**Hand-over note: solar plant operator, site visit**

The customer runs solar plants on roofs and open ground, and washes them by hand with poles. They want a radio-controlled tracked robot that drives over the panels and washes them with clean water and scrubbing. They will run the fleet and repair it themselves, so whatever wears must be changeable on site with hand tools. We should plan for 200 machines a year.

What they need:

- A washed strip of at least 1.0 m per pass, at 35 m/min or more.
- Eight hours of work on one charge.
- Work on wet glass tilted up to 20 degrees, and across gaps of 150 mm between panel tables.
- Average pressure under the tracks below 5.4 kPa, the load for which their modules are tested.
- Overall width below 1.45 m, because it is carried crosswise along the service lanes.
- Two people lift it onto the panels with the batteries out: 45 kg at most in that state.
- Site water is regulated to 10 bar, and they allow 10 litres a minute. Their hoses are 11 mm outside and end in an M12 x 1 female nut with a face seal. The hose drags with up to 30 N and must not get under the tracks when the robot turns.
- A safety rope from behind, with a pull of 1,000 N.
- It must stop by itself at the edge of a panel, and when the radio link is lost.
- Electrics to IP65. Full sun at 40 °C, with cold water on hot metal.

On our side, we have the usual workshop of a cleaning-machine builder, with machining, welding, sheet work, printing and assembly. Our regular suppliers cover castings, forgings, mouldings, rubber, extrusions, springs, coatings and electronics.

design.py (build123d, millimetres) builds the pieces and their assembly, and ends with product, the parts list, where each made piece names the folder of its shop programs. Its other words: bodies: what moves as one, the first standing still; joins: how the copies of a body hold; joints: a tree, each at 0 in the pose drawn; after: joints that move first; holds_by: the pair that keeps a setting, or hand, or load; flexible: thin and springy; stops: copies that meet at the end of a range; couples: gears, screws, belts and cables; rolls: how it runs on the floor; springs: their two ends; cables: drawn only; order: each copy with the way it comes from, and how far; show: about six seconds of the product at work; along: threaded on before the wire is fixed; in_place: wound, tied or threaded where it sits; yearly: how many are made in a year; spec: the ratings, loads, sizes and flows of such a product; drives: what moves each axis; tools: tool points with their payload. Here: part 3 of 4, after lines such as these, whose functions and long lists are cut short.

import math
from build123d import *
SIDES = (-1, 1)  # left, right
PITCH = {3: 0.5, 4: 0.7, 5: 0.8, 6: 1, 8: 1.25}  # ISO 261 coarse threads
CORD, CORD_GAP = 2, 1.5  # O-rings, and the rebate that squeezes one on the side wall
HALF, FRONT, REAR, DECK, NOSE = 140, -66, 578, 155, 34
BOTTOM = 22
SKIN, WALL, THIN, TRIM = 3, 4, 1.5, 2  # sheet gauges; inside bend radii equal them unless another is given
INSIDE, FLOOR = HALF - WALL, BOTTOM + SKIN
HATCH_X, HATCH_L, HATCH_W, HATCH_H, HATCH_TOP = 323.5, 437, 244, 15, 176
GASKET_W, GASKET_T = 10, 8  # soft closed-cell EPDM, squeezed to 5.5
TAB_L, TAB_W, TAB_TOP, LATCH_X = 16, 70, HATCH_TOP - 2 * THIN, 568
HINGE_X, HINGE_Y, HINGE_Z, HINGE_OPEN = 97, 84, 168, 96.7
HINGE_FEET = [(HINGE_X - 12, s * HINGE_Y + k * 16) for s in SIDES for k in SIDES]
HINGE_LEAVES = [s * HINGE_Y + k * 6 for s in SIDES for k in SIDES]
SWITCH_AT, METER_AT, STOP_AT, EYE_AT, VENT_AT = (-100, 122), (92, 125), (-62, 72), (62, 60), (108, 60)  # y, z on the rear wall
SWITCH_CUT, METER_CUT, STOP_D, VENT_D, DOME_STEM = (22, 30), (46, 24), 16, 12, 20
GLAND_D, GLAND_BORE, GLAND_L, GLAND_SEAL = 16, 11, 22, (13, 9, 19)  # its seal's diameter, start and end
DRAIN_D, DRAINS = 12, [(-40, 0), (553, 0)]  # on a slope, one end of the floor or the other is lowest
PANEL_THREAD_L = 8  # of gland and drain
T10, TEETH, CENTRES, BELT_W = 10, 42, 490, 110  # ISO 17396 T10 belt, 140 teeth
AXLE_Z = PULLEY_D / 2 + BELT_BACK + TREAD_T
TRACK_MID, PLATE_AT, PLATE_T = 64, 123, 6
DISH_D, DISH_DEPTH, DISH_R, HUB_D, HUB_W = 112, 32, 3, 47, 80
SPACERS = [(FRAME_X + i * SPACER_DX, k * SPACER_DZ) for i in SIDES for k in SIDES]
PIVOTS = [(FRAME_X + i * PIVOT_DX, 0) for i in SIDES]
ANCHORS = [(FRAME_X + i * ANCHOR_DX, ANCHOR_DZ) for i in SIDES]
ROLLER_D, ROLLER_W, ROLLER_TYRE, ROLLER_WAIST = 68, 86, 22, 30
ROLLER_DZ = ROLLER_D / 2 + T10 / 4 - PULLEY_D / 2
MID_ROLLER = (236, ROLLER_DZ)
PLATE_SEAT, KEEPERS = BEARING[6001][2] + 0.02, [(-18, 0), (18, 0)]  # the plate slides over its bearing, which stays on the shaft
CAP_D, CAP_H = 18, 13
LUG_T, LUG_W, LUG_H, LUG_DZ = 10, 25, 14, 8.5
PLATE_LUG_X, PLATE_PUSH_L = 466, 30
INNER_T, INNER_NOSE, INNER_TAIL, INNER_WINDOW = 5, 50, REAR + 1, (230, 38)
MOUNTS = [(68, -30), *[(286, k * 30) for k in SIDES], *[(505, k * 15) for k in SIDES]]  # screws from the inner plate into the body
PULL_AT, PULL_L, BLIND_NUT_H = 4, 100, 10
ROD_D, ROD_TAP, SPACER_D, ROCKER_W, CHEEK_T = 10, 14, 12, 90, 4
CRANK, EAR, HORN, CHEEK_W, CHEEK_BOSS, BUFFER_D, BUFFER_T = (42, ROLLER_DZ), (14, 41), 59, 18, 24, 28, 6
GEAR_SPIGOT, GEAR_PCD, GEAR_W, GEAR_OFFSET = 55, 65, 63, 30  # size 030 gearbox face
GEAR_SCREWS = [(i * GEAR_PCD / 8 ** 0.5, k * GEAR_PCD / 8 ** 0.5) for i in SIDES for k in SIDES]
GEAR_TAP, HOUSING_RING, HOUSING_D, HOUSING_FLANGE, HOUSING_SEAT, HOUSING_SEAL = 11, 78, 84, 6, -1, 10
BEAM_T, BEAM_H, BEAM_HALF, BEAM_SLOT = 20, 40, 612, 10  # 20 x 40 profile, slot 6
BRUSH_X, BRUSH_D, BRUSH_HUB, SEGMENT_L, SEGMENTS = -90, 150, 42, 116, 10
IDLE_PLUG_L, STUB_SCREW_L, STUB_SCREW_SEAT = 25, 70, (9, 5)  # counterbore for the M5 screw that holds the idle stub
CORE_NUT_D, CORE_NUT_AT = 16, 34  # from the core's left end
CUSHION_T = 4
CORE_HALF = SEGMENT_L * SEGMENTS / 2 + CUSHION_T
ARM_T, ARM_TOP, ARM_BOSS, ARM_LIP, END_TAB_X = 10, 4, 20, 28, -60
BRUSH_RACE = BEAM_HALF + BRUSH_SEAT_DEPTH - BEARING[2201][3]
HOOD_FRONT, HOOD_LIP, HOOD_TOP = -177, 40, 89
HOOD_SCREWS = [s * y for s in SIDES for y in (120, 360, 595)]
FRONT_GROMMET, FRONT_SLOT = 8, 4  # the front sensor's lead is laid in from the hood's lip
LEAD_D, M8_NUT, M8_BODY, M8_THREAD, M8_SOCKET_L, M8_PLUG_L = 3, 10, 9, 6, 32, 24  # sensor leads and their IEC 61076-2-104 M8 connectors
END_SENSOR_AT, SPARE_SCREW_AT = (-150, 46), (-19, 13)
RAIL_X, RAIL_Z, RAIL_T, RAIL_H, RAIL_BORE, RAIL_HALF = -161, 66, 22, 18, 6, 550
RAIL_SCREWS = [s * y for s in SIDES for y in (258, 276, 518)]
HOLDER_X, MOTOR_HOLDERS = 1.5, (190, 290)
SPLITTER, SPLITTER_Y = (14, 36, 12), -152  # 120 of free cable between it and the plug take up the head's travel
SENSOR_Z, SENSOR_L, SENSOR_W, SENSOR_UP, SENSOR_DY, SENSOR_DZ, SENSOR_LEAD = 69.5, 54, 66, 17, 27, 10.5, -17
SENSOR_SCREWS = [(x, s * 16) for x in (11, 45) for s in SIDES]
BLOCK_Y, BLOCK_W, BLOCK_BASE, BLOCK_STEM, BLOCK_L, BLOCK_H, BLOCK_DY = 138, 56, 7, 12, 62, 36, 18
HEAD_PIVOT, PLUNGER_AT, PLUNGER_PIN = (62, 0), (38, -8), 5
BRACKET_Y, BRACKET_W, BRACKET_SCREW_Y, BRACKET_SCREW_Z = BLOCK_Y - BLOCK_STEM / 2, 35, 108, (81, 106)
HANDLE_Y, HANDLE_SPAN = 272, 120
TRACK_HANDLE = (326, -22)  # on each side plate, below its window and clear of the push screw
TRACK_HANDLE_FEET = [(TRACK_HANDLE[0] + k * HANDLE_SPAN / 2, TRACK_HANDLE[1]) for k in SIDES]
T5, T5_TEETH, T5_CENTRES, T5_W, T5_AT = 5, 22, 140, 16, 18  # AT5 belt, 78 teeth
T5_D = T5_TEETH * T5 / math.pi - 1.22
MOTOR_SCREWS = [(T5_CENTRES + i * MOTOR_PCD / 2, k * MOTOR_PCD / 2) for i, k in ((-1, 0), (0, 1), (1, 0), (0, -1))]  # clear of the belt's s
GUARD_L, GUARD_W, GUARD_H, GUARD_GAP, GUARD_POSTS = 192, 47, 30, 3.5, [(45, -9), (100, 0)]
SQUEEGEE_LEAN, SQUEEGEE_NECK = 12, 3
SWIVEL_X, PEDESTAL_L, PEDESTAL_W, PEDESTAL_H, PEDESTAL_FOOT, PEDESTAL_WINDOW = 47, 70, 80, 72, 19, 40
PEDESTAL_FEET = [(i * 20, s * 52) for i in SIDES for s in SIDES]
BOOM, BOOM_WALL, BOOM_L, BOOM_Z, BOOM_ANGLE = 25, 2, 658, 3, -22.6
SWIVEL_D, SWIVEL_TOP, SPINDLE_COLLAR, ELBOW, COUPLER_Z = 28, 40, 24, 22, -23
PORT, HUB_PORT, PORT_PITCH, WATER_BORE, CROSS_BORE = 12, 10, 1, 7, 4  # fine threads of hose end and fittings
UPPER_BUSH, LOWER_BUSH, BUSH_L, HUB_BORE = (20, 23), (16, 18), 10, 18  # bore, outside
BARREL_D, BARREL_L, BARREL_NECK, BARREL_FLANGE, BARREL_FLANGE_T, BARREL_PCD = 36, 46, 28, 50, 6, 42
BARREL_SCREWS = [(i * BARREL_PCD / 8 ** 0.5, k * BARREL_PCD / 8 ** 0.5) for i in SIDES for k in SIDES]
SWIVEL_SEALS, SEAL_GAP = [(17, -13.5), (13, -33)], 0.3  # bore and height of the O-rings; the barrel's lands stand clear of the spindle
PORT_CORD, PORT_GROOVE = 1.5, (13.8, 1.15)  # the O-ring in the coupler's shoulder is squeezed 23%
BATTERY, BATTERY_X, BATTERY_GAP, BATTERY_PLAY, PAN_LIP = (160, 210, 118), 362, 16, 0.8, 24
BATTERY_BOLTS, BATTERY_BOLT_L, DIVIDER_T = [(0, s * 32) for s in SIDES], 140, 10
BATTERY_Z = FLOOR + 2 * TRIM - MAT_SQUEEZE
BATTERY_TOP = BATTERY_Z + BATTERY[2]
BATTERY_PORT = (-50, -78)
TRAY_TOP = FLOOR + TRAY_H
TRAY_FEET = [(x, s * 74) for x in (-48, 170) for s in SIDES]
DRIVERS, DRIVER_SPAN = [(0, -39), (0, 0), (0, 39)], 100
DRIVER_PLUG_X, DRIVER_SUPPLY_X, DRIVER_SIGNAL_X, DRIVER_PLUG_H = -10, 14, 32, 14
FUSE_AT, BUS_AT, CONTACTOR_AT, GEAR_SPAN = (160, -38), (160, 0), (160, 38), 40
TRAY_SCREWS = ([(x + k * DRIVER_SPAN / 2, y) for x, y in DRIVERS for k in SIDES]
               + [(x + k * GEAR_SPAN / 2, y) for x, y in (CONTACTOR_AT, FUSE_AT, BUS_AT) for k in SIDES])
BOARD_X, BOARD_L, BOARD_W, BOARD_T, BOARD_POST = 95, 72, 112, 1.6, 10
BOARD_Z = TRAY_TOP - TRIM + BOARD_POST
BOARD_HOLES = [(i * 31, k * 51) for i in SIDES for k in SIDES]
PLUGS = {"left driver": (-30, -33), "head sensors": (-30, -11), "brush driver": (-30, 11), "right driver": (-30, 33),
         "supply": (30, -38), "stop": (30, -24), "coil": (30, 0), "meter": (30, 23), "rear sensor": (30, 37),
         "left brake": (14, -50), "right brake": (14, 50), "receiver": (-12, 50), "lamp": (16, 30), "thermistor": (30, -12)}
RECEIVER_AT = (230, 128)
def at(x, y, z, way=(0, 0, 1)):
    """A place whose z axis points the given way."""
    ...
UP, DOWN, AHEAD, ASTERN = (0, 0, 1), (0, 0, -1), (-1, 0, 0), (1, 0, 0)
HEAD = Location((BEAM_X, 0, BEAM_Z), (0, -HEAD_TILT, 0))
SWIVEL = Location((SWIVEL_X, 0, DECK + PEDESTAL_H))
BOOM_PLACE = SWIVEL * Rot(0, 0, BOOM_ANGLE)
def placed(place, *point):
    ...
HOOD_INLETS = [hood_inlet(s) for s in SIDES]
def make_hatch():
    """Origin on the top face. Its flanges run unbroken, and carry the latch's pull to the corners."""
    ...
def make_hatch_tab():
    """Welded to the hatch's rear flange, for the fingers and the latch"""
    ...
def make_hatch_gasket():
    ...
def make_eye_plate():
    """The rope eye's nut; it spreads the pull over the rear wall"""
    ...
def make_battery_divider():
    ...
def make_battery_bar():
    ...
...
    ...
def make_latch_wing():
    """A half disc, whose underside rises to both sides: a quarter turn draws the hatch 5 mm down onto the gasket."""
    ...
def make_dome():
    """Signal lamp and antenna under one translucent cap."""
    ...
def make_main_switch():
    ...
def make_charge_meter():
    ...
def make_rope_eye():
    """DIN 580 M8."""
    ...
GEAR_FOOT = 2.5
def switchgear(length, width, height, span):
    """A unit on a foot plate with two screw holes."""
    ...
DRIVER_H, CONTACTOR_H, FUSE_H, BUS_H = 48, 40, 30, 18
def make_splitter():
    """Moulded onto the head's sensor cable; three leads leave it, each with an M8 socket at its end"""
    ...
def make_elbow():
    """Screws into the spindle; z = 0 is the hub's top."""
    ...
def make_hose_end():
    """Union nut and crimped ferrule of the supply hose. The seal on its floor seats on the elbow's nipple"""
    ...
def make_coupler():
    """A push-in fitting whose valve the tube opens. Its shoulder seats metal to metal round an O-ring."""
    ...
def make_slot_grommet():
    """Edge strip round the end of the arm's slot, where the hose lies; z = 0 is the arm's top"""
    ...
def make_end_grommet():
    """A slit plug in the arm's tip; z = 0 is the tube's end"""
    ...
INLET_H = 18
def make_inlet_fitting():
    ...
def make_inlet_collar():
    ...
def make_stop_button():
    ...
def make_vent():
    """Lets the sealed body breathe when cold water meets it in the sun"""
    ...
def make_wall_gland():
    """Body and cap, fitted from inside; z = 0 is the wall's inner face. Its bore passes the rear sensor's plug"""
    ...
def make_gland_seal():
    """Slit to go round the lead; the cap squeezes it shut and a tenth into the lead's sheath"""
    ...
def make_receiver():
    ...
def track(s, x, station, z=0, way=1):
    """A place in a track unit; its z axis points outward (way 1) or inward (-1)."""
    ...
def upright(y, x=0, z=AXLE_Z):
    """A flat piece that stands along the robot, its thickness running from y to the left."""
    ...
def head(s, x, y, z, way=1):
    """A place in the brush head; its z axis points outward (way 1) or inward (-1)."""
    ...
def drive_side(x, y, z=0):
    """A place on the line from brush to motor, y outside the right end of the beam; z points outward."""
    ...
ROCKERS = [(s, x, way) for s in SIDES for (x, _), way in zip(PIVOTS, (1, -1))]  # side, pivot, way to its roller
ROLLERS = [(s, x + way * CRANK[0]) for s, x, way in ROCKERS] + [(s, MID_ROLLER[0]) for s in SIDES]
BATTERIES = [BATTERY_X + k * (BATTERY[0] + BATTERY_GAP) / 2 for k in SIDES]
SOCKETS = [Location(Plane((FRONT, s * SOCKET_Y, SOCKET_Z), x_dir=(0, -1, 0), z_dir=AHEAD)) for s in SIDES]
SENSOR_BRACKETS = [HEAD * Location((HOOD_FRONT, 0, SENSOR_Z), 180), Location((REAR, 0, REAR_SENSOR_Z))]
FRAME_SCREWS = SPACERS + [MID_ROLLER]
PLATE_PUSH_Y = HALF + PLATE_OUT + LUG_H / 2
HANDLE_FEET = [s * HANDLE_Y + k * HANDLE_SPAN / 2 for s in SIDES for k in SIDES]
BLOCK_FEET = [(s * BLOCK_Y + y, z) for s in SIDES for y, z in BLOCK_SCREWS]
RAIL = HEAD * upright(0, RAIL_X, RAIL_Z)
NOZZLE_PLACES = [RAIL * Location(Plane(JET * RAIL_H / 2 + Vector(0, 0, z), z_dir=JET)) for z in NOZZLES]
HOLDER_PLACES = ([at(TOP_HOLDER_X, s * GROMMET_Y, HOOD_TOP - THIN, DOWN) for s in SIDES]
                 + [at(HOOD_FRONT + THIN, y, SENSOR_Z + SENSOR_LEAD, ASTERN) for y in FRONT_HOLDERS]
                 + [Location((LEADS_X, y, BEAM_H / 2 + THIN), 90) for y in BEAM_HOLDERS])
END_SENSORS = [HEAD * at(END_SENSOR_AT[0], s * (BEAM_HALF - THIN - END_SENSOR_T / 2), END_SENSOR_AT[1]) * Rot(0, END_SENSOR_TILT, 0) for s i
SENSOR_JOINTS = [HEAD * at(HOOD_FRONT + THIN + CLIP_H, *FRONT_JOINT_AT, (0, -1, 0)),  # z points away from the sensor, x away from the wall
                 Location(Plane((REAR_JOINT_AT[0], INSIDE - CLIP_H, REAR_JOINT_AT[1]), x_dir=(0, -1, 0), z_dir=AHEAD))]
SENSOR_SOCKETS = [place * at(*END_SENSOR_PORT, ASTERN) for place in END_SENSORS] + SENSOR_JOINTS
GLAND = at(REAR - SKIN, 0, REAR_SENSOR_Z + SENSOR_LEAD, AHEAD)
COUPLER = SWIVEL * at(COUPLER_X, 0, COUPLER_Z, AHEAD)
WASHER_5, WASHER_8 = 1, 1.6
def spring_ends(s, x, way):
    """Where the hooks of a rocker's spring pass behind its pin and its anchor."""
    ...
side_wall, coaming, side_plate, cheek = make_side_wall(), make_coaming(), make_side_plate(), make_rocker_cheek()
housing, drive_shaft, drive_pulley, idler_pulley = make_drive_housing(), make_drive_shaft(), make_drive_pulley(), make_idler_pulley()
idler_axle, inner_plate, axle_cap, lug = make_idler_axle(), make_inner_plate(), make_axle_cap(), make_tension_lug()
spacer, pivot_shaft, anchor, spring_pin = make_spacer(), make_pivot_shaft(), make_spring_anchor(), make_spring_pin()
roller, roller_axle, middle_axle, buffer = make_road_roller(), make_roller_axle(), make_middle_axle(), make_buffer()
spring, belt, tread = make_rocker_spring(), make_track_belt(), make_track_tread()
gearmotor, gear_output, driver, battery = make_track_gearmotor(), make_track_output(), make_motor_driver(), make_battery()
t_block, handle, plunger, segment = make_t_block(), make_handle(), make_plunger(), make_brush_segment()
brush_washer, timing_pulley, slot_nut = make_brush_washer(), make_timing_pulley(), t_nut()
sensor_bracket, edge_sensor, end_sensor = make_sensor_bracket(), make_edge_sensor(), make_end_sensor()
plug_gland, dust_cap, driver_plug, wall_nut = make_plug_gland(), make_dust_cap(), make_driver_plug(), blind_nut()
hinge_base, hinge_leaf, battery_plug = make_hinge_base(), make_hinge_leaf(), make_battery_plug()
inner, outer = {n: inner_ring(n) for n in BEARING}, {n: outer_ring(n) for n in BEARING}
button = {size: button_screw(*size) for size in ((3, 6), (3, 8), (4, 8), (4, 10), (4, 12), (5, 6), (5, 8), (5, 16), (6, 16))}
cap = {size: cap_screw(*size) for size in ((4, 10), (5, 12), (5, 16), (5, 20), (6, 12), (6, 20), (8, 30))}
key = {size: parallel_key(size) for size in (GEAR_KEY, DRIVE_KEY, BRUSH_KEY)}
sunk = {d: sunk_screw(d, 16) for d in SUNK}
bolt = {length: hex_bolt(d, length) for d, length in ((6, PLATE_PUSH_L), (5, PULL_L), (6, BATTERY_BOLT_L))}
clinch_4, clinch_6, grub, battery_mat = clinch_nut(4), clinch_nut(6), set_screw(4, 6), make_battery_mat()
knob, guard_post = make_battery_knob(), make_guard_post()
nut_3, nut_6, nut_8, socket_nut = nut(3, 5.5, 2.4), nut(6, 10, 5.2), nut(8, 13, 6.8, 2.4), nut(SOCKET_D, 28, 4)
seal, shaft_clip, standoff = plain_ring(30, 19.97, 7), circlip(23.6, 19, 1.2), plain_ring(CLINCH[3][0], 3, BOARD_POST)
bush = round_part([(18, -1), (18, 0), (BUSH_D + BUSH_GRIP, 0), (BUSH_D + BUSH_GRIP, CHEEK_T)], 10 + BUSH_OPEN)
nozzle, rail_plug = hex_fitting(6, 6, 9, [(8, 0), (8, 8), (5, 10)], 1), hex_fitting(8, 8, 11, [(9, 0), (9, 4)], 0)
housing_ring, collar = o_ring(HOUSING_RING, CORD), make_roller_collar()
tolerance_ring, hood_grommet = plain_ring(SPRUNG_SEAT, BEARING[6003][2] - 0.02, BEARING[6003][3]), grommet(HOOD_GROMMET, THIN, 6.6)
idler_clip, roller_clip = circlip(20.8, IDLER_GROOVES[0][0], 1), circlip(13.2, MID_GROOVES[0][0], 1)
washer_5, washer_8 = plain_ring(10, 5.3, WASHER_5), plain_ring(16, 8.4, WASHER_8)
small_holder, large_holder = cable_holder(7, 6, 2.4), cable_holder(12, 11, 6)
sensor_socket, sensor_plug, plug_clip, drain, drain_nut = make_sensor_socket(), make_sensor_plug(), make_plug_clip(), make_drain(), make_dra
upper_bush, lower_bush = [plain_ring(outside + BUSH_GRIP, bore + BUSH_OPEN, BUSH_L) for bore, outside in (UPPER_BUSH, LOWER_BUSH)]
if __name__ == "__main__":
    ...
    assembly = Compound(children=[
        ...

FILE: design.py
        *[track(s, x, -WALL, z, -1) * wall_nut for s in SIDES for x, z in MOUNTS],  # Side wall nut
        *[place * at(-t, s * SENSOR_DY, SENSOR_DZ, AHEAD) * clinch_4 for place, t in zip(SENSOR_BRACKETS, (THIN, SKIN)) for s in SIDES],  # Sensor bracket nut

        *[upright(s * (INSIDE - GEAR_W / 2)) * gearmotor for s in SIDES],  # Track gearmotor
        *[upright(s * (INSIDE - GEAR_W / 2)) * gear_output for s in SIDES],  # Track output
        *[track(s, 0, 0) * housing for s in SIDES],  # Drive housing
        *[track(s, 0, CORD_GAP / 2) * housing_ring for s in SIDES],  # Housing seal
        *[track(s, x, HOUSING_FLANGE, z) * cap[6, 20] for s in SIDES for x, z in GEAR_SCREWS],  # Housing screw
        *[track(s, 0, HOUSING_SEAT) * inner[6003] for s in SIDES],  # Wall bearing inner
        *[track(s, 0, HOUSING_SEAT) * outer[6003] for s in SIDES],  # Wall bearing outer
        *[track(s, 0, HOUSING_SEAL) * seal for s in SIDES],  # Shaft seal
        *[track(s, 0, 0) * drive_shaft for s in SIDES],  # Drive shaft
        *[track(s, DRIVE_KEYSEATS[0][1], DRIVE_KEYSEATS[0][2]) * key[GEAR_KEY] for s in SIDES],  # Gearbox key
        *[track(s, DRIVE_KEYSEATS[1][1], DRIVE_KEYSEATS[1][2]) * key[DRIVE_KEY] for s in SIDES],  # Pulley key
        *[track(s, 0, TRACK_MID) * drive_pulley for s in SIDES],  # Drive pulley
        *[track(s, 0, HUB_OUT) * shaft_clip for s in SIDES],  # Pulley circlip
        *[track(s, 0, PLATE_OUT, way=-1) * inner[6001] for s in SIDES],  # Plate bearing inner
        *[track(s, 0, PLATE_OUT, way=-1) * outer[6001] for s in SIDES],  # Plate bearing outer
        *[track(s, x, PLATE_OUT) * button[5, 6] for s in SIDES for x, _ in KEEPERS],  # Keeper screw

        *[track(s, CENTRES, TRACK_MID) * idler_pulley for s in SIDES],  # Idler pulley
        *[track(s, CENTRES, TRACK_MID + k * SEAT, way=k) * inner[6003] for s in SIDES for k in SIDES],  # Idler bearing inner
        *[track(s, CENTRES, TRACK_MID + k * SEAT, way=k) * outer[6003] for s in SIDES for k in SIDES],  # Idler bearing outer
        *[track(s, CENTRES, 0) * idler_axle for s in SIDES],  # Idler axle
        *[track(s, CENTRES, TRACK_MID + k * SEAT, way=k) * tolerance_ring for s in SIDES for k in SIDES],  # Tolerance ring
        *[track(s, CENTRES, TRACK_MID + k * HUB_W / 2, way=k) * idler_clip for s in SIDES for k in SIDES],  # Idler circlip
        *[track(s, CENTRES, PLATE_OUT) * axle_cap for s in SIDES],  # Axle cap
        *[track(s, CENTRES, PLATE_OUT + CAP_SEAT) * cap[6, 20] for s in SIDES],  # Axle screw
        *[track(s, PLATE_LUG_X, PLATE_OUT) * lug for s in SIDES],  # Tension lug
        *[track(s, PLATE_LUG_X, PLATE_AT, k * LUG_DZ, -1) * button[4, 12] for s in SIDES for k in SIDES],  # Lug screw
        *[at(CENTRES - CAP_D / 2 - PLATE_PUSH_L, s * PLATE_PUSH_Y, AXLE_Z, AHEAD) * bolt[PLATE_PUSH_L] for s in SIDES],  # Outer push screw
        *[at(PLATE_LUG_X - LUG_T / 2, s * PLATE_PUSH_Y, AXLE_Z, AHEAD) * nut_6 for s in SIDES],  # Push screw nut
        *[at(INNER_TAIL + WASHER_5, s * (HALF + PULL_AT), AXLE_Z, ASTERN) * bolt[PULL_L] for s in SIDES],  # Pull screw
        *[at(INNER_TAIL, s * (HALF + PULL_AT), AXLE_Z, ASTERN) * washer_5 for s in SIDES],  # Pull screw washer

        *[track(s, 0, 0) * inner_plate for s in SIDES],  # Inner plate
        *[upright(y) * side_plate for y in (-HALF - PLATE_AT, HALF + PLATE_OUT)],  # Side plate
        *[Location((TRACK_HANDLE[0], s * (HALF + PLATE_OUT), AXLE_Z + TRACK_HANDLE[1]), 90 * s) * handle for s in SIDES],  # Track handle
        *[track(s, x, PLATE_OUT + BLOCK_BASE, z) * cap[5, 12] for s in SIDES for x, z in TRACK_HANDLE_FEET],  # Track handle screw
        *[track(s, x, 0, z) * spacer for s in SIDES for x, z in SPACERS],  # Spacer
        *[track(s, x, TRACK_MID + (k * (ROCKER_W + CHEEK_T) - BUFFER_T) / 2, z) * buffer for s in SIDES for x, z in ANCHORS for k in SIDES],  # Buffer
        *[track(s, x, 0, z) * anchor for s in SIDES for x, z in ANCHORS],  # Spring anchor
        *[track(s, x, 0) * pivot_shaft for s, x, _ in ROCKERS],  # Pivot shaft
        *[track(s, MID_ROLLER[0], 0, ROLLER_DZ) * middle_axle for s in SIDES],  # Middle axle
        *[track(s, x, 0, z, -1) * sunk[5] for s in SIDES for x, z in FRAME_SCREWS + PIVOTS + ANCHORS],  # Rod screw
        *[track(s, x, INNER_T, z) * button[6, 16] for s in SIDES for x, z in MOUNTS],  # Wall screw
        *[track(s, x, PLATE_OUT, z) * cap[5, 16] for s in SIDES for x, z in FRAME_SCREWS],  # Plate screw
        *[Location((x, s * (HALF + TRACK_MID + k * (ROCKER_W + CHEEK_T) / 2), AXLE_Z), 90 - 90 * way) * upright(CHEEK_T / 2, 0, 0) * cheek for s, x, way in ROCKERS for k in SIDES],  # Rocker cheek
        *[track(s, x, TRACK_MID + k * ROCKER_W / 2, way=k) * bush for s, x, _ in ROCKERS for k in SIDES],  # Rocker bush
        *[track(s, x + way * CRANK[0], TRACK_MID, CRANK[1]) * roller_axle for s, x, way in ROCKERS],  # Roller axle
        *[track(s, x + way * EAR[0], TRACK_MID, EAR[1]) * spring_pin for s, x, way in ROCKERS],  # Spring pin
        *[track(s, x + way * dx, TRACK_MID + k * (ROCKER_W / 2 + CHEEK_T), dz, k) * button[5, 16] for s, x, way in ROCKERS for k in SIDES for dx, dz in (CRANK, EAR)],  # Cheek screw
        *[at(*start, tuple(along)) * Rot(0, 0, 90) * spring for start, _, along in (spring_ends(*rocker) for rocker in ROCKERS)],  # Rocker spring
        *[track(s, x, TRACK_MID, ROLLER_DZ) * roller for s, x in ROLLERS],  # Road roller
        *[track(s, x, TRACK_MID + k * RACE, ROLLER_DZ, k) * inner[6900] for s, x in ROLLERS for k in SIDES],  # Roller bearing inner
        *[track(s, x, TRACK_MID + k * RACE, ROLLER_DZ, k) * outer[6900] for s, x in ROLLERS for k in SIDES],  # Roller bearing outer
        *[track(s, x, TRACK_MID + k * ROLLER_W / 2, ROLLER_DZ, k) * collar for s, x in ROLLERS[:4] for k in SIDES],  # Roller collar
        *[track(s, x, TRACK_MID + k * ROLLER_W / 2, ROLLER_DZ, k) * roller_clip for s, x in ROLLERS[4:] for k in SIDES],  # Roller circlip
        *[upright(s * (HALF + TRACK_MID)) * belt for s in SIDES],  # Track belt
        *[upright(s * (HALF + TRACK_MID)) * tread for s in SIDES],  # Track tread

        Location((0, 0, FLOOR)) * make_tray(),  # Tray-1
        *[at(x, y, FLOOR + TRIM) * clinch_4 for x, y in TRAY_FEET],  # Tray foot nut
        *[at(x, y, BOTTOM, DOWN) * button[4, 8] for x, y in TRAY_FEET],  # Tray screw
        *[at(x, y, TRAY_TOP - TRIM, DOWN) * clinch_4 for x, y in TRAY_SCREWS],  # Tray nut
        *[at(x, y, TRAY_TOP + GEAR_FOOT) * button[4, 8] for x, y in TRAY_SCREWS],  # Switchgear screw
        *[at(x, y, TRAY_TOP) * driver for x, y in DRIVERS],  # Motor driver
        *[at(x + DRIVER_PLUG_X, y, TRAY_TOP + DRIVER_H) * driver_plug for x, y in DRIVERS],  # Driver plug
        at(*CONTACTOR_AT, TRAY_TOP) * switchgear(30, 34, CONTACTOR_H, GEAR_SPAN),  # Contactor-1
        at(*FUSE_AT, TRAY_TOP) * switchgear(30, 26, FUSE_H, GEAR_SPAN),  # Fuse holder-1
        at(*BUS_AT, TRAY_TOP) * switchgear(30, 34, BUS_H, GEAR_SPAN),  # Bus block-1
        *[at(BOARD_X + x, y, TRAY_TOP - TRIM) * standoff for x, y in BOARD_HOLES],  # Board standoff

        at(BOARD_X, 0, BOARD_Z) * make_control_board(),  # Control board-1
        *[at(BOARD_X + x, y, BOARD_Z + BOARD_T) * button[3, 6] for x, y in BOARD_HOLES],  # Board screw
        at(RECEIVER_AT[0], INSIDE, RECEIVER_AT[1], (0, -1, 0)) * make_receiver(),  # Receiver-1
        *[at(x, 0, FLOOR + TRIM) * battery_mat for x in BATTERIES],  # Battery mat
        at(BATTERY_X, 0, FLOOR + TRIM) * make_battery_divider(),  # Battery divider-1
        *[at(x, 0, BATTERY_Z) * battery for x in BATTERIES],  # Battery
        *[at(x + BATTERY_PORT[0], BATTERY_PORT[1], BATTERY_TOP) * battery_plug for x in BATTERIES],  # Battery plug
        *[at(BATTERY_X, y, BOTTOM, DOWN) * bolt[BATTERY_BOLT_L] for _, y in BATTERY_BOLTS],  # Battery bolt
        *[at(BATTERY_X, y, FLOOR + TRIM + DIVIDER_T) * nut_6 for _, y in BATTERY_BOLTS],  # Battery bolt nut
        Location((BATTERY_X, 0, BATTERY_TOP)) * make_battery_bar(),  # Battery bar-1
        *[at(BATTERY_X, y, BATTERY_TOP + SKIN) * knob for _, y in BATTERY_BOLTS],  # Battery knob
        at(REAR, *SWITCH_AT, ASTERN) * make_main_switch(),  # Main switch-1
        at(REAR, *METER_AT, ASTERN) * make_charge_meter(),  # Charge meter-1
        at(REAR, *STOP_AT, ASTERN) * make_stop_button(),  # Stop button-1
        at(REAR - SKIN, *STOP_AT, AHEAD) * nut(STOP_D, 19, 4),  # Stop button nut-1
        at(REAR, *EYE_AT, ASTERN) * make_rope_eye(),  # Rope eye-1
        at(REAR - SKIN, *EYE_AT, AHEAD) * make_eye_plate(),  # Eye plate-1
        at(REAR, *VENT_AT, ASTERN) * make_vent(),  # Vent-1
        at(REAR - SKIN, *VENT_AT, AHEAD) * nut(VENT_D, 15, 4),  # Vent nut-1
        *[at(x, y, BOTTOM, DOWN) * drain for x, y in DRAINS],  # Drain
        *[at(x, y, FLOOR) * drain_nut for x, y in DRAINS],  # Drain nut
        GLAND * make_wall_gland(),  # Wall gland-1
        GLAND * make_gland_seal(),  # Gland seal-1
        GLAND * at(0, 0, -SKIN, DOWN) * nut(GLAND_D, 20, 4),  # Gland nut-1
        SOCKETS[0] * coded_socket("B"),  # Signal socket-1
        SOCKETS[1] * coded_socket("A"),  # Socket-1
        *[place * at(0, 0, -SKIN, DOWN) * socket_nut for place in SOCKETS],  # Socket nut
        *[place * dust_cap for place in SOCKETS],  # Dust cap
        SOCKETS[0] * coded_plug("B"),  # Signal plug-1
        SOCKETS[0] * plug_gland,  # Signal plug gland-1
        SOCKETS[1] * coded_plug("A"),  # Plug-1
        SOCKETS[1] * plug_gland,  # Plug gland-1
        *[place * sensor_bracket for place in SENSOR_BRACKETS],  # Sensor bracket
        *[place * at(SKIN, s * SENSOR_DY, SENSOR_DZ, ASTERN) * button[4, 8] for place in SENSOR_BRACKETS for s in SIDES],  # Sensor bracket screw
        *[place * edge_sensor for place in SENSOR_BRACKETS],  # Edge sensor
        *[place * at(x, y, SKIN) * button[3, 8] for place in SENSOR_BRACKETS for x, y in SENSOR_SCREWS],  # Sensor screw
        *[place * plug_clip for place in SENSOR_JOINTS],  # Plug clip
        *[place * sensor_plug for place in SENSOR_JOINTS],  # Sensor plug
        *[place * sensor_socket for place in SENSOR_SOCKETS],  # Sensor socket

        Location((HATCH_X, 0, HATCH_TOP)) * make_hatch(),  # Hatch-1
        Location((HATCH_X + HATCH_L / 2, 0, TAB_TOP - SKIN)) * make_hatch_tab(),  # Hatch tab-1
        Location((HATCH_X, 0, HATCH_TOP - THIN - GASKET_T)) * make_hatch_gasket(),  # Hatch gasket-1
        Location((HATCH_X, 0, HATCH_TOP)) * make_dome(),  # Dome-1
        at(HATCH_X, 0, HATCH_TOP - THIN, DOWN) * nut(DOME_STEM, 24, 4),  # Dome nut-1
        *[at(HINGE_X, s * HINGE_Y, HINGE_Z) * hinge_base for s in SIDES],  # Hinge base
        *[at(HINGE_X, s * HINGE_Y, HINGE_Z) * hinge_leaf for s in SIDES],  # Hinge leaf
        *[at(x, y, DECK + 3) * button[4, 10] for x, y in HINGE_FEET],  # Hinge screw
        *[at(HINGE_X + HINGE_REACH + THIN, y, HINGE_Z, ASTERN) * button[3, 6] for y in HINGE_LEAVES],  # Leaf screw
        at(LATCH_X, 0, DECK) * make_latch_post(),  # Latch post-1
        at(LATCH_X, 0, TAB_TOP) * make_latch_wing(),  # Latch wing-1

        SWIVEL * make_pedestal(),  # Pedestal-1
        *[at(SWIVEL_X + x, y, DECK + SKIN) * cap[4, 10] for x, y in PEDESTAL_FEET],  # Pedestal screw
        SWIVEL * make_spindle(),  # Spindle-1
        SWIVEL * Pos(0, 0, BARREL_TOP) * make_pedestal_plate(),  # Pedestal plate-1
        SWIVEL * make_swivel_barrel(),  # Swivel barrel-1
        *[SWIVEL * Pos(x, y) * sunk[4] for x, y in BARREL_SCREWS],  # Barrel screw
        SWIVEL * Pos(0, 0, -BARREL_L) * lower_bush,  # Lower swivel bush-1
        SWIVEL * Pos(0, 0, -BUSH_L) * upper_bush,  # Upper swivel bush-1
        SWIVEL * Pos(0, 0, CLIP_TOP) * make_thrust_washer(),  # Thrust washer-1
        SWIVEL * Pos(0, 0, CLIP_TOP - 1) * circlip(20, SPINDLE_GROOVES[2][0], 1),  # Spindle circlip-1
        SWIVEL * Pos(0, 0, SWIVEL_SEALS[0][1]) * o_ring(SWIVEL_SEALS[0][0], CORD),  # Upper swivel seal-1
        SWIVEL * Pos(0, 0, SWIVEL_SEALS[1][1]) * o_ring(SWIVEL_SEALS[1][0], CORD),  # Lower swivel seal-1
        BOOM_PLACE * make_swivel_hub(),  # Swivel hub-1
        BOOM_PLACE * Pos(0, 0, BOOM_Z + BOOM / 2) * make_hose_arm(),  # Hose arm-1
        BOOM_PLACE * Pos(0, 0, BOOM_Z + BOOM) * make_slot_grommet(),  # Slot grommet-1
        BOOM_PLACE * at(BOOM_L, 0, BOOM_Z + BOOM / 2, ASTERN) * make_end_grommet(),  # End grommet-1
        BOOM_PLACE * Pos(0, 0, SWIVEL_TOP) * make_elbow(),  # Inlet elbow-1
        BOOM_PLACE * at(19, 0, SWIVEL_TOP + ELBOW / 2, ASTERN) * make_hose_end(),  # Hose end-1
        COUPLER * make_coupler(),  # Coupler-1
        COUPLER * Pos(0, 0, PORT_GROOVE[1] / 2) * o_ring(HUB_PORT, PORT_CORD),  # Coupler seal-1

        Location((FRONT, -BRACKET_Y, 0)) * make_left_bracket(),  # Left bracket-1
        Location((FRONT, BRACKET_Y, 0)) * make_right_bracket(),  # Right bracket-1
        *[at(FRONT - WALL, s * BRACKET_SCREW_Y, z, AHEAD) * cap[6, 12] for s in SIDES for z in BRACKET_SCREW_Z],  # Bracket screw
        HEAD * upright(0, 0, 0) * make_beam(),  # Beam-1
        HEAD * upright(0, -SQUEEGEE_NECK, -BEAM_H / 2) * Rot(0, 0, SQUEEGEE_LEAN) * Pos(SQUEEGEE_NECK, 0) * make_squeegee(),  # Squeegee-1
        *[HEAD * Location((BEAM_T / 2, y, z), (0, 90, 0)) * slot_nut for y, z in BLOCK_FEET + [(y, -BEAM_SLOT) for y in HANDLE_FEET]],  # Rear T-nut
        *[HEAD * at(0, y, BEAM_H / 2) * slot_nut for y in HOOD_SCREWS],  # Top T-nut
        *[HEAD * Pos(BEAM_T / 2, s * BLOCK_Y, 0) * t_block for s in SIDES],  # T-block
        *[HEAD * at(BEAM_T / 2 + BLOCK_BASE, y, z, ASTERN) * cap[5, 12] for y, z in BLOCK_FEET],  # Block screw
        *[head(s, HEAD_PIVOT[0], BLOCK_Y + BLOCK_STEM / 2 + WASHER_8, HEAD_PIVOT[1]) * cap[8, 30] for s in SIDES],  # Clamp bolt
        *[head(s, HEAD_PIVOT[0], y, HEAD_PIVOT[1], k) * washer_8 for s in SIDES for y, k in ((BLOCK_Y + BLOCK_STEM / 2, 1), (BRACKET_Y - WALL, -1))],  # Clamp washer
        *[head(s, HEAD_PIVOT[0], BRACKET_Y - WALL - WASHER_8, HEAD_PIVOT[1], -1) * nut_8 for s in SIDES],  # Clamp nut
        *[head(s, PLUNGER_AT[0], BLOCK_Y + BLOCK_STEM / 2, PLUNGER_AT[1]) * Rot(0, 0, 90 + 90 * s) * plunger for s in SIDES],  # Plunger
        *[HEAD * Pos(BEAM_T / 2, s * HANDLE_Y, -BEAM_SLOT) * handle for s in SIDES],  # Handle
        *[HEAD * at(BEAM_T / 2 + BLOCK_BASE, y, -BEAM_SLOT, ASTERN) * cap[5, 12] for y in HANDLE_FEET],  # Handle screw
        HEAD * upright(-BEAM_HALF, 0, 0) * make_bearing_arm(),  # Bearing arm-1
        HEAD * upright(BEAM_HALF, 0, 0) * make_drive_plate(),  # Drive plate-1
        *[head(s, 0, BEAM_HALF + ARM_T, k * BEAM_SLOT) * cap[5, 20] for s in SIDES for k in SIDES],  # Arm screw
        *[head(s, BRUSH_X, BRUSH_RACE, 0) * inner[2201] for s in SIDES],  # Brush bearing inner
        *[head(s, BRUSH_X, BRUSH_RACE, 0) * outer[2201] for s in SIDES],  # Brush bearing outer
        drive_side(0, -BEAM_HALF) * make_brush_core(),  # Brush core-1
        *[drive_side(0, SEGMENT_L * (k - SEGMENTS / 2) - BEAM_HALF) * segment for k in range(SEGMENTS)],  # Brush segment
        *[drive_side(0, y - BEAM_HALF) * brush_washer for y in (-CORE_HALF, CORE_HALF - CUSHION_T)],  # Brush washer
        drive_side(0, -CORE_HALF - BEAM_HALF) * Rot(180, 0, 0) * make_idle_stub(),  # Idle stub-1
        drive_side(0, CORE_NUT_AT - CORE_HALF - BEAM_HALF) * Rot(0, 90, 0) * make_core_nut(),  # Core nut-1
        head(-1, BRUSH_X, CORE_HALF + IDLE_END - STUB_SCREW_SEAT[1], 0) * cap_screw(5, STUB_SCREW_L),  # Stub screw-1
        drive_side(0, CORE_HALF - BEAM_HALF) * make_drive_stub(),  # Drive stub-1
        drive_side(T5_CENTRES, 0) * make_brush_gearmotor(),  # Brush gearmotor-1
        drive_side(T5_CENTRES, 0) * make_brush_output(),  # Brush output-1
        *[drive_side(x, ARM_T, z) * button[5, 16] for x, z in MOTOR_SCREWS],  # Motor screw
        *[drive_side(x + BRUSH_KEYSEAT[1], ARM_T + T5_AT) * key[BRUSH_KEY] for x in (0, T5_CENTRES)],  # Brush key
        *[drive_side(x, ARM_T + T5_AT) * timing_pulley for x in (0, T5_CENTRES)],  # Timing pulley
        *[drive_side(x, ARM_T + T5_AT) * at(0, -12, T5_HUB, (0, -1, 0)) * grub for x in (0, T5_CENTRES)],  # Pulley set screw
        drive_side(0, ARM_T + T5_AT) * toothed_belt(T5, T5_TEETH, T5_CENTRES, T5_D, T5_W, 2.5, 1.5),  # Brush belt-1
        *[drive_side(x, ARM_T, z) * guard_post for x, z in GUARD_POSTS],  # Guard post
        drive_side(T5_CENTRES / 2, ARM_T + GUARD_H + THIN) * Rot(180, 0, 0) * make_guard(),  # Guard-1
        *[drive_side(x, ARM_T + GUARD_H + THIN, z) * button[4, 8] for x, z in GUARD_POSTS],  # Guard screw

        HEAD * make_hood(),  # Hood-1
        HEAD * Pos(0, -BEAM_HALF, 0) * make_left_hood_end(),  # Left hood end-1
        HEAD * Pos(0, BEAM_HALF, 0) * make_right_hood_end(),  # Right hood end-1
        *[HEAD * at(0, y, BEAM_H / 2 + THIN) * washer_5 for y in HOOD_SCREWS],  # Hood washer
        *[HEAD * at(0, y, BEAM_H / 2 + THIN + WASHER_5) * button[5, 8] for y in HOOD_SCREWS],  # Hood screw
        *[HEAD * place * small_holder for place in HOLDER_PLACES],  # Sensor cable holder
        *[HEAD * Location((HOLDER_X, y, BEAM_H / 2 + THIN), 90) * large_holder for y in MOTOR_HOLDERS],  # Motor cable holder
        HEAD * Pos(HOLDER_X, SPLITTER_Y, BEAM_H / 2 + THIN) * make_splitter(),  # Splitter-1
        *[HEAD * at(END_TAB_X, s * (BEAM_HALF + END_TAB_Y), ARM_TOP + THIN) * button[4, 10] for s in SIDES],  # Hood end screw
        *[place * end_sensor for place in END_SENSORS],  # End sensor
        *[head(s, x, BEAM_HALF, z) * button[3, 8] for s in SIDES for x, z in (END_SENSOR_AT, SPARE_SCREW_AT)],  # End plate screw
        *[head(s, SPARE_SCREW_AT[0], BEAM_HALF - THIN, SPARE_SCREW_AT[1], -1) * nut_3 for s in SIDES],  # End plate nut
        HEAD * at(HOOD_FRONT, 0, SENSOR_Z + SENSOR_LEAD, AHEAD) * grommet(FRONT_GROMMET, THIN, 3.2),  # Front grommet-1
        *[HEAD * place * hood_grommet for place in HOOD_INLETS],  # Hood grommet
        RAIL * make_spray_rail(),  # Spray rail-1
        *[HEAD * at(HOOD_FRONT, y, RAIL_Z, AHEAD) * button[4, 8] for y in RAIL_SCREWS],  # Rail screw
        *[place * nozzle for place in NOZZLE_PLACES],  # Nozzle
        *[head(s, RAIL_X, RAIL_HALF, RAIL_Z) * rail_plug for s in SIDES],  # Rail plug
        HEAD * at(RAIL_X, 0, RAIL_Z + RAIL_H / 2) * make_inlet_fitting(),  # Inlet fitting-1
        HEAD * at(RAIL_X, 0, RAIL_Z + RAIL_H / 2 + INLET_H) * make_inlet_collar(),  # Inlet collar-1
    ])


# ---------------------------------------------------------------- product

def made(name, material, finish, **more):
    return {name: {"folder": name.lower().replace(" ", "_").replace("-", "_"), "material": material, "finish": finish, **more}}


def unit(name, bought, finish, material, grams, *threads):
    return {name: {"bought": bought, "finish": finish, "material": material, "grams": grams, **({"threads": list(threads)} if threads else {})}}


def thread(male, d, start, end, pitch=None):
    start, end = [p if isinstance(p, tuple) else (0, 0, p) for p in (start, end)]
    return {"male": male, "d": d, "pitch": pitch or PITCH[d], "from": start, "to": end}


def nth(name, k=0, each=1):
    """The k-th set of so many copies; the left side's come first."""
    return [f"{name}-{k * each + i + 1}" for i in range(each)]


def every(name, count):
    return nth(name, 0, count)


def rings(name, k=0):
    return [f"{name} inner-{k + 1}", f"{name} outer-{k + 1}"]


def joined(kind, pieces, hosts):
    return [[piece, hosts[k * len(hosts) // len(pieces)], kind] for k, piece in enumerate(pieces)]


def put(pieces, way=None, travel=40):
    return {"put": [pieces] if isinstance(pieces, str) else pieces, **({"from": list(way), "travel": travel} if way else {})}


def lead_in(pieces, *path):
    return {"put": [pieces] if isinstance(pieces, str) else pieces, "path": path}


def group(name, *steps):
    return {"group": name, "steps": list(steps)}


def aim(place, *way):
    return tuple(Vector(placed(place, *way)) - place.position)


def cable(d, finish, *points):
    """A cable along straight runs with round corners; a body's name holds for the points after it."""
    body, stations = "frame", []
    for point in points:
        if isinstance(point, str):
            body = point
        else:
            stations.append((body, Vector(placed({"head": HEAD, "arm": BOOM_PLACE}.get(body, Location()), *point))))
    legs = [b - a for (_, a), (_, b) in zip(stations, stations[1:])]
    backs = [0, *(3.3 * d * math.tan(math.radians(a.get_angle(b)) / 2) for a, b in zip(legs, legs[1:])), 0]
    through = [[stations[0][0], tuple(stations[0][1]), tuple(legs[0].normalized())]]
    for k, leg in enumerate(legs):
        way, squeeze = leg.normalized(), min(1, leg.length / max(backs[k] + backs[k + 1], 1e-6))
        for body, point in ((stations[k][0], stations[k][1] + way * backs[k] * squeeze), (stations[k + 1][0], stations[k + 1][1] - way * backs[k + 1] * squeeze)):
            if (point - Vector(through[-1][1])).length > 1:
                through.append([body, tuple(point), tuple(way)])
    return {"d": d, "finish": finish, "through": through}


def from_board(name, height):
    x, y = PLUGS[name]
    return (BOARD_X + x, y, BOARD_Z + BOARD_T), (BOARD_X + x, y, height)


SHEET, PLATE, PROFILE, STAINLESS, ACETAL = "aluminium 5052-H32", "aluminium 6061-T6", "aluminium 6063-T6", "stainless steel 303", "acetal (POM)"  # the acetal is a UV-stabilised grade
BLACK, YELLOW, BRIGHT, STEEL = "black paint", "#f7b500 paint", "aluminium", "stainless steel"
DARK, LEMON, RUBBER, RED = "black plastic", "#f0d21e plastic", "black rubber", "red rubber"
TRACK_MOTOR = "brushless motor 24 V 200 W with right-angle gear, 3000 rpm, 30:1, hollow shaft 14, Hall sensors, spring-applied brake"
BRUSH_MOTOR = "brushless motor 24 V 180 W with planetary gear, 3000 rpm, 10:1, Hall sensors, IP65"
TRACK_BELT = "timing belt T10-1400 x 110, polyurethane with K6 guide rib and diamond rubber cover"
HINGE, LATCH, PUSH_IN = "torque hinge 48 mm, 2 N m", "turn latch M4 with friction cam, 5 mm take-up", "push-in fitting M8x1 for 8 mm tube, 16 bar"
POWER_CODING, SIGNAL_CODING = "IP67, coding A, 3 poles of 20 A and 5 signal poles", "IP67, coding B, 6 poles of 3 A"
CABLE_GLAND = "cable gland M16x1.5 with O-ring and slit seal for a lead of 2.5 to 3.5 mm, IP66"
HANDS = ("left", "right")
FORE, HEAD_UP, RIGHTWARD, LEFTWARD = aim(HEAD, -1, 0, 0), aim(HEAD, 0, 0, 1), (0, 1, 0), (0, -1, 0)
AFT, HEAD_DOWN, KEY_WAY, BOOM_WAY = aim(HEAD, 1, 0, 0), aim(HEAD, 0, 0, -1), aim(drive_side(0, 0), 1, 0, 0), aim(BOOM_PLACE, 1, 0, 0)
ROCKER_NAMES = [f"{hand} {end} rocker" for hand in HANDS for end in ("front", "rear")]
ROLLER_NAMES = [f"{hand} {end} roller" for hand in HANDS for end in ("front", "rear")] + [f"{hand} middle roller" for hand in HANDS]
# Screws without a lock nut are set in medium threadlocker. Those through the body's skin are sealed under the head as well, as are all water threads.
STANDARD = {
    "CLINCH M4": ["Deck nut", "Sensor bracket nut", "Tray foot nut", "Tray nut"], "CLINCH M6": ["Front wall nut"], "STANDOFF M3x10": ["Board standoff"],
    "ISO7380 M3x6": ["Board screw", "Leaf screw"], "ISO7380 M3x8": ["Sensor screw", "End plate screw"],
    "ISO7380 M4x8": ["Tray screw", "Switchgear screw", "Sensor bracket screw", "Guard screw", "Rail screw"],
    "ISO7380 M4x10": ["Hinge screw", "Hood end screw"], "ISO7380 M4x12": ["Lug screw"], "ISO7380 M5x6": ["Keeper screw"], "ISO7380 M5x8": ["Hood screw"],
    "ISO7380 M6x16": ["Wall screw"], "ISO10642 M5x16": ["Rod screw"], "ISO10642 M4x16": ["Barrel screw"],
    "ISO7380 M5x16": ["Cheek screw", "Motor screw"], "ISO4762 M4x10": ["Pedestal screw"], "ISO4762 M5x12": ["Block screw", "Handle screw", "Track handle screw"],
    "ISO4762 M5x16": ["Plate screw"], "ISO4762 M5x20": ["Arm screw"], "ISO4762 M6x12": ["Bracket screw"], "ISO4762 M6x20": ["Housing screw", "Axle screw"],
    f"ISO4762 M5x{STUB_SCREW_L}": ["Stub screw"], "ISO4762 M8x30": ["Clamp bolt"], "ISO4017 M6x30": ["Outer push screw"], "ISO4017 M5x100": ["Pull screw"],
    "ISO4017 M6x140": ["Battery bolt"], "ISO4026 M4x6": ["Pulley set screw"],
    "ISO4032 M3": ["End plate nut"], "ISO4032 M6": ["Push screw nut", "Battery bolt nut"], "ISO7040 M8": ["Clamp nut"],
    "ISO7089 M5": ["Hood washer", "Pull screw washer"], "ISO7089 M8": ["Clamp washer"], "DIN466 M6": ["Battery knob"],
    "ORING 17x2": ["Upper swivel seal"], "ORING 13x2": ["Lower swivel seal"], f"ORING {HOUSING_RING}x{CORD}": ["Housing seal"],
    f"ORING {HUB_PORT}x{PORT_CORD}": ["Coupler seal"], "BEARING 6003": ["Wall bearing inner", "Wall bearing outer"]}
WET_BEARINGS = {"Idler": (6003, 39), "Plate": (6001, 22), "Brush": (2201, 53), "Roller": (6900, 10)}  # size, grams


def running_gear(k):
    """The steps that build one side's rods, rockers and rollers on its inner plate, on the bench."""
    out, back, hand = (0, SIDES[k], 0), (0, -SIDES[k], 0), HANDS[k]

    def roller(n, axle, keepers):
        return group(ROLLER_NAMES[n], put(nth("Road roller", n)), put(rings("Roller bearing", 2 * n), back, 20),
                     put(axle, out, 130), put(rings("Roller bearing", 2 * n + 1), out, 40), put(keepers[0], back, 25), put(keepers[1], out, 25))

    steps = []
    for n in (2 * k, 2 * k + 1):
        cheeks, bushes, screws = nth("Rocker cheek", n, 2), nth("Rocker bush", n, 2), nth("Cheek screw", n, 4)
        steps += [roller(n, nth("Roller axle", n), nth("Roller collar", n, 2)),
                  group(f"outer cheek {n + 1}", put(cheeks[1]), put(bushes[1], back, 10)),
                  group(ROCKER_NAMES[n], put(cheeks[0]), put(bushes[0], out, 10), put(nth("Pivot shaft", n), out), put("@" + ROLLER_NAMES[n], out),
                        put(nth("Spring pin", n), out), put(screws[:2], back, 25), put(f"@outer cheek {n + 1}", out), put(screws[2:], out, 25))]
    return steps + [
        roller(4 + k, nth("Middle axle", k), nth("Roller circlip", k, 2)),
        group(f"{hand} running gear", put(nth("Inner plate", k)), put(nth("Spacer", k, 4) + nth("Spring anchor", k, 2), out),
              put(nth("Buffer", k, 4)[::2], out, 130), put(nth("Buffer", k, 4)[1::2], out),
              *[put("@" + name, out, 140) for name in (ROCKER_NAMES[2 * k], ROCKER_NAMES[2 * k + 1], f"{hand} middle roller")],
              put(nth("Rod screw", k, 9), back, 25), put(nth("Rocker spring", k, 2), UP, 60))]


def drive_train(k):
    """The steps that add one side's gearmotor, and then from outside its running gear, pulleys, belt and side plate."""
    s, hand = SIDES[k], HANDS[k]
    out, back = (0, s, 0), (0, -s, 0)
    return [
        lead_in(nth("Track gearmotor", k) + nth("Track output", k), (0, -14 * s, 0), (0, 0, 19), (250, 0, 0), (0, -22 * s, 0), (0, 0, 150)),
        group(f"{hand} cartridge", put(nth("Drive housing", k)), put(rings("Wall bearing", k), back, 20), put(nth("Shaft seal", k), out, 15), put(nth("Housing seal", k), back, 15),
              put(nth("Drive shaft", k), out, 90), put(nth("Gearbox key", k) + nth("Pulley key", k), ASTERN, 15)),
        put(f"@{hand} cartridge", out, 80), put(nth("Housing screw", k, 4), out, 30),
        *running_gear(k), put(f"@{hand} running gear", out, 140), put(nth("Wall screw", k, len(MOUNTS)), out, 140),
        put(nth("Drive pulley", k), out, 130), put(nth("Pulley circlip", k), out), put(rings("Plate bearing", k), out, 15),
        group(f"{hand} idler", put(nth("Idler pulley", k)), put(nth("Tolerance ring", 2 * k), back), put(nth("Tolerance ring", 2 * k + 1), out),
              put(rings("Idler bearing", 2 * k), back), put(nth("Idler axle", k), out, 130), put(rings("Idler bearing", 2 * k + 1), out, 50),
              put(nth("Idler circlip", 2 * k), back), put(nth("Idler circlip", 2 * k + 1), out)),
        put(f"@{hand} idler", out, 140),
        # The endless belt is slipped on from the side, with the idler at the front of its fork and the rockers lifted: 28 mm of slack for the 25 that its rib needs
        {"put": nth("Track belt", k) + nth("Track tread", k), "in_place": "wound"},
        group(f"{hand} side plate", put(nth("Side plate", k)), put(nth("Keeper screw", k, 2), out, 15), put(nth("Tension lug", k), out, 15), put(nth("Lug screw", k, 2), back, 20),
              put(nth("Track handle", k), out), put(nth("Track handle screw", k, 2), out, 50)),
        put(f"@{hand} side plate", out), put(nth("Plate screw", k, 5), out, 25),
        group(f"{hand} pull screw", put(nth("Pull screw", k)), put(nth("Pull screw washer", k), AHEAD, 110)), put(f"@{hand} pull screw", ASTERN, 110),
        put(nth("Axle cap", k), out, 20), put(nth("Axle screw", k), out, 30),
        group(f"{hand} outer push screw", put(nth("Outer push screw", k)), put(nth("Push screw nut", k), ASTERN, 35)),
        put(f"@{hand} outer push screw", AHEAD, 30)]


def sensor_unit(k, up, away):
    return [group(f"sensor {k + 1}", put(nth("Sensor bracket", k)), put(nth("Edge sensor", k), [-v for v in up], 20), put(nth("Sensor screw", k, 4), up, 30)),
            put(f"@sensor {k + 1}", away), put(nth("Sensor bracket screw", k, 2), away, 70)]


def sensor_joint(k):
    """An edge sensor's plug in its clip, and the socket that is screwed onto it."""
    away = aim(SENSOR_JOINTS[k], 0, 0, 1)
    return group(f"sensor joint {k + 1}", put(nth("Plug clip", k)), put(nth("Sensor plug", k), away, 30), put(nth("Sensor socket", 2 + k), away, 15))


DRIVER_TOP, MOTOR_Z, MOTOR_Y = TRAY_TOP + DRIVER_H, AXLE_Z + GEAR_OFFSET, INSIDE - GEAR_W / 2
FUSE_TOP, BUS_TOP, CONTACTOR_TOP = TRAY_TOP + FUSE_H, TRAY_TOP + BUS_H, TRAY_TOP + CONTACTOR_H
PLUG_TIP, SOCKET_BACK, PORT_X, PORT_Z = FRONT - 75, FRONT + 16, [x + BATTERY_PORT[0] - 12 for x in BATTERIES], BATTERY_TOP + 8
ELBOW_Z, BOOM_MID, LEAD_Z, INLET_TOP = SWIVEL_TOP + ELBOW / 2, BOOM_Z + BOOM / 2, SENSOR_Z + SENSOR_LEAD, RAIL_Z + RAIL_H / 2 + INLET_H
HOLDER_Z, BEAM_LEAD_Z, PLUG_TOP, GREY = HOOD_TOP - 5, 27, DRIVER_TOP + DRIVER_PLUG_H, "grey rubber"
SPLITTER_ENDS, FRONT_LEAD_X, REAR_LEAD_X = [SPLITTER_Y + s * SPLITTER[1] / 2 for s in SIDES], HOOD_FRONT + 5, REAR - SKIN - GLAND_L - 12


def to_hood_end(s, x, y):
    """From the splitter along the beam at x, and through the grommet at y, where the brush has ended, to the holder under the hood's top."""
    z = 41 + 0.4 * x
    return ("head", (x, SPLITTER_ENDS[s > 0], BEAM_LEAD_Z), (x, s * 560, BEAM_LEAD_Z), (x, s * 584, z), (x, s * y, z), (-27, s * y, 29.6),
            (-42, s * y, 68), (-73, s * y, HOLDER_Z))


def into(place, end, body=HEAD):
    """The last straight of a lead that ends in an M8 connector, in the frame of the body that carries it."""
    return [placed(body.inverse() * place, 0, 0, z) for z in (end + math.copysign(7, end), end)]

def from_dome(y):
    """Along the underside of the hatch, then in a slack loop past its hinges."""
    return ("hatch", (HATCH_X, y, HATCH_TOP - 11), (HATCH_X, y, 153), (308, y, 153), (286, y, 171), (140, y, 171), (140, y - 70, 171),
            "frame", (120 - y, -104 - y, 160), (118, y - 60, 147))


product = {
    "name": "Tracked solar panel washing robot",
    "yearly": 200,
    "pieces": {
        **made("Floor", SHEET, BLACK), **made("Deck", SHEET, BLACK), **made("Side wall", SHEET, BLACK), **made("Coaming", SHEET, BLACK),
        **made("Battery pan", SHEET, BRIGHT), **made("Battery mat", "rubber EPDM", RUBBER), **made("Battery bar", SHEET, BRIGHT),
        **made("Battery divider", ACETAL, "white plastic"), **made("Eye plate", PLATE, BRIGHT),
        **made("Tray", SHEET, BRIGHT), **made("Control board", "FR4", "green plastic"), **made("Sensor bracket", SHEET, BLACK),
        **made("Hatch", SHEET, YELLOW), **made("Hatch tab", SHEET, YELLOW), **made("Hatch gasket", "foam", RUBBER),
        **made("Side plate", PLATE, BRIGHT), **made("Drive housing", PLATE, BRIGHT), **made("Drive shaft", STAINLESS, STEEL),
        **made("Drive pulley", ACETAL, "white plastic"), **made("Idler pulley", ACETAL, "white plastic"), **made("Road roller", ACETAL, "white plastic"),
        **made("Idler axle", STAINLESS, STEEL), **made("Inner plate", SHEET, BLACK), **made("Axle cap", STAINLESS, STEEL),
        **made("Tension lug", PLATE, BRIGHT), **made("Spacer", PLATE, BRIGHT), **made("Spring anchor", STAINLESS, STEEL),
        **made("Pivot shaft", STAINLESS, STEEL), **made("Middle axle", STAINLESS, STEEL), **made("Roller axle", STAINLESS, STEEL),
        **made("Spring pin", STAINLESS, STEEL), **made("Rocker cheek", PLATE, BRIGHT), **made("Buffer", "rubber EPDM", RUBBER),
        **made("Rocker spring", "stainless steel 304", STEEL), **made("Roller collar", STAINLESS, STEEL),
        **made("Pedestal", SHEET, BLACK), **made("Pedestal plate", "stainless steel 304", BLACK), **made("Spindle", STAINLESS, STEEL),
        **made("Thrust washer", ACETAL, DARK), **made("Swivel barrel", PLATE, "black anodised aluminium"), **made("Swivel hub", PLATE, BRIGHT), **made("Hose arm", PROFILE, BRIGHT),
        **made("Left bracket", SHEET, BRIGHT), **made("Right bracket", SHEET, BRIGHT), **made("T-block", PLATE, BRIGHT),
        **made("Beam", PROFILE, BRIGHT), **made("Squeegee", "silicone", "white rubber"), **made("Bearing arm", PLATE, BRIGHT),
        **made("Drive plate", PLATE, BRIGHT), **made("Brush core", PROFILE, BRIGHT), **made("Brush washer", "silicone", "white rubber"),
        **made("Idle stub", STAINLESS, STEEL), **made("Core nut", STAINLESS, STEEL), **made("Drive stub", STAINLESS, STEEL), **made("Guard", SHEET, BRIGHT),
        **made("Hood", SHEET, BLACK), **made("Left hood end", SHEET, BLACK), **made("Right hood end", SHEET, BLACK), **made("Spray rail", PROFILE, BRIGHT),
        **{name: {"bought": size, **({} if "ORING" in size else {"finish": STEEL, "material": "stainless steel 304"})} for size, names in STANDARD.items() for name in names},
        **{f"{name} bearing {part}": {"bought": f"{'self-aligning ' * (size == 2201)}ball bearing {size}-2RS, stainless",
                                      "finish": STEEL, "material": "stainless steel 420", "grams": round(share * grams, 1)}
           for name, (size, grams) in WET_BEARINGS.items() for part, share in (("inner", 0.3), ("outer", 0.7))},
        **unit("Track gearmotor", TRACK_MOTOR, "grey paint", "aluminium A380", 2400,
               *[thread(False, 6, (x, y, s * GEAR_W / 2), (x, y, s * (GEAR_W / 2 - GEAR_TAP))) for x, y in GEAR_SCREWS for s in SIDES]),
        **unit("Track output", TRACK_MOTOR, "steel", "steel C45", 300),
        **unit("Brush gearmotor", BRUSH_MOTOR, STEEL, "stainless steel 304", 1650,
               *[thread(False, 5, (x - T5_CENTRES, y, 0), (x - T5_CENTRES, y, -10)) for x, y in MOTOR_SCREWS]),
        **unit("Brush output", BRUSH_MOTOR, STEEL, "stainless steel 420", 45),
        **unit("Track belt", TRACK_BELT, "#e6e3d8 rubber", "TPU", 700), **unit("Track tread", TRACK_BELT, RUBBER, "rubber NR", 560),
        **unit("Brush belt", "timing belt AT5-390 x 16, high-power grade", "#e6e3d8 rubber", "TPU", 15),
        **unit("Timing pulley", "timing pulley AT5, 22 teeth, flanged, bore 12 with keyway", BRIGHT, PLATE, 45, thread(False, 4, (0, -12, T5_HUB), (0, -6, T5_HUB))),
        **unit("Brush segment", "roller brush segment 150 x 116, PA612 bristles, PP hub with square bore 25", DARK, "PA6", 125),
        **unit("Shaft seal", "radial shaft seal DIN 3760 20x30x7 NBR", RUBBER, "rubber NBR", 5),
        **unit("Gearbox key", "parallel key DIN 6885 A 5x5x40", STEEL, "stainless steel 316", 8),
        **unit("Pulley key", "parallel key DIN 6885 A 6x6x70", STEEL, "stainless steel 316", 19),
        **unit("Brush key", "parallel key DIN 6885 A 4x4x16", STEEL, "stainless steel 316", 2),
        **{name: {"bought": f"retaining clip {size}", "finish": STEEL, "material": "stainless spring steel 301", "grams": grams, "flexible": True} for name, size, grams in (
            ("Pulley circlip", "DIN 471 20x1.2", 1.3), ("Idler circlip", "DIN 471 17x1", 0.8), ("Roller circlip", "DIN 471 10x1", 0.3),
            ("Spindle circlip", "DIN 471 16x1", 0.7))},
        **unit("Rocker bush", "flanged polymer plain bearing 10x12x5, bore E10 once pressed in", "dark grey plastic", ACETAL, 1),
        **unit("Lower swivel bush", "polymer plain bearing 16x18x10, bore E10 once pressed in, 80 MPa", "dark grey plastic", "PA6-GF30", 1),
        **unit("Upper swivel bush", "polymer plain bearing 20x23x10, bore E10 once pressed in, 80 MPa", "dark grey plastic", "PA6-GF30", 2),
        **unit("Tolerance ring", "tolerance ring AN 35x10 for bore 37, corrugated", STEEL, "stainless spring steel 301", 3),
        **unit("Side wall nut", "blind self-clinching nut M6", STEEL, "stainless steel 303", 5, thread(False, 6, -0.9, BLIND_NUT_H - 1)),
        **unit("Motor driver", "brushless motor driver 18-36 V, 15 A, 30 A peak, PWM input, current limit", "black paint", PROFILE, 190),
        **unit("Contactor", "contactor 24 V coil 2 W, 80 A", DARK, "PBT-GF30 V0", 90),
        **unit("Fuse holder", "three-way fuse holder 32 V with two fuses of 30 A and one of 5 A", DARK, "PBT-GF30 V0", 45),
        **unit("Driver plug", "keyed motor plug, 3 poles of 20 A and 5 signal poles", "#2e8b57 plastic", "PA6 V0", 8),
        **unit("Bus block", "distribution block 32 V 80 A with negative bus and three blade fuses of 20 A", "grey plastic", "PBT-GF30 V0", 60),
        **unit("Receiver", "radio receiver 2.4 GHz, 5 V, serial output with fail-safe", DARK, "ABS", 15),
        **unit("Battery", "lithium battery pack 25.9 V 58 Ah, 7 cells, with 40 A fuse, protection board for parallel use and thermistor", "#2a55a5 plastic", "PC-ABS V0", 7500),
        **unit("Battery plug", "keyed battery plug XT90, 2 poles of 60 A and 2 signal poles", LEMON, "PA6", 16),
        **unit("Main switch", "rocker switch 24 V 16 A, IP65, snap-in 22 x 30", "red plastic", "PA6", 15),
        **unit("Charge meter", "battery charge meter 24 V, IP65, snap-in 46 x 24", DARK, "ABS", 20),
        **unit("Stop button", "emergency stop button 16 mm, latching, normally closed, 24 V 3 A, IP65", "red plastic", "PA6", 20, thread(True, STOP_D, 0, -12, 1)),
        **unit("Stop button nut", "panel nut M16x1", DARK, "PA6", 1, thread(False, STOP_D, 0, 4, 1)),
        **unit("Rope eye", "eye bolt DIN 580 M8", STEEL, "stainless steel 304", 55, thread(True, 8, 0, -13)),
        **unit("Vent", "membrane vent M12x1.5 with O-ring, IP67", DARK, "PA6", 3, thread(True, VENT_D, 0, -10, 1.5)),
        **unit("Vent nut", "panel nut M12x1.5", DARK, "PA6", 1, thread(False, VENT_D, 0, 4, 1.5)),
        **unit("Slot grommet", "edge grommet strip for 2 mm sheet", "#d0d0d0 rubber", "rubber EPDM", 1),
        **unit("End grommet", "slit hose grommet for square tube 25 x 2", RUBBER, "rubber EPDM", 4),
        **unit("Sensor cable holder", "open cable holder with outdoor acrylic tape, small", DARK, "PA6", 1),
        **unit("Motor cable holder", "open cable holder with outdoor acrylic tape, large", DARK, "PA6", 1),
        **unit("Splitter", "moulded sensor cable splitter, one to three, IP67", DARK, "PVC", 8),
        **unit("Sensor socket", "keyed M8 cable socket, 4 poles, IP67, moulded on", DARK, "TPU", 5, thread(False, 8, 0, M8_THREAD + 0.5, 1)),
        **unit("Sensor plug", "keyed M8 cable plug, 4 poles, IP67, moulded on", DARK, "TPU", 4, thread(True, 8, 0, M8_THREAD, 1)),
        **unit("Plug clip", "spring clip for an M8 connector, with outdoor acrylic tape", DARK, "PA6", 1),
        **unit("Wall gland", CABLE_GLAND, DARK, "PA6", 6, thread(True, GLAND_D, 0, -PANEL_THREAD_L, 1.5)), **unit("Gland seal", CABLE_GLAND, RUBBER, "rubber EPDM", 1.5),
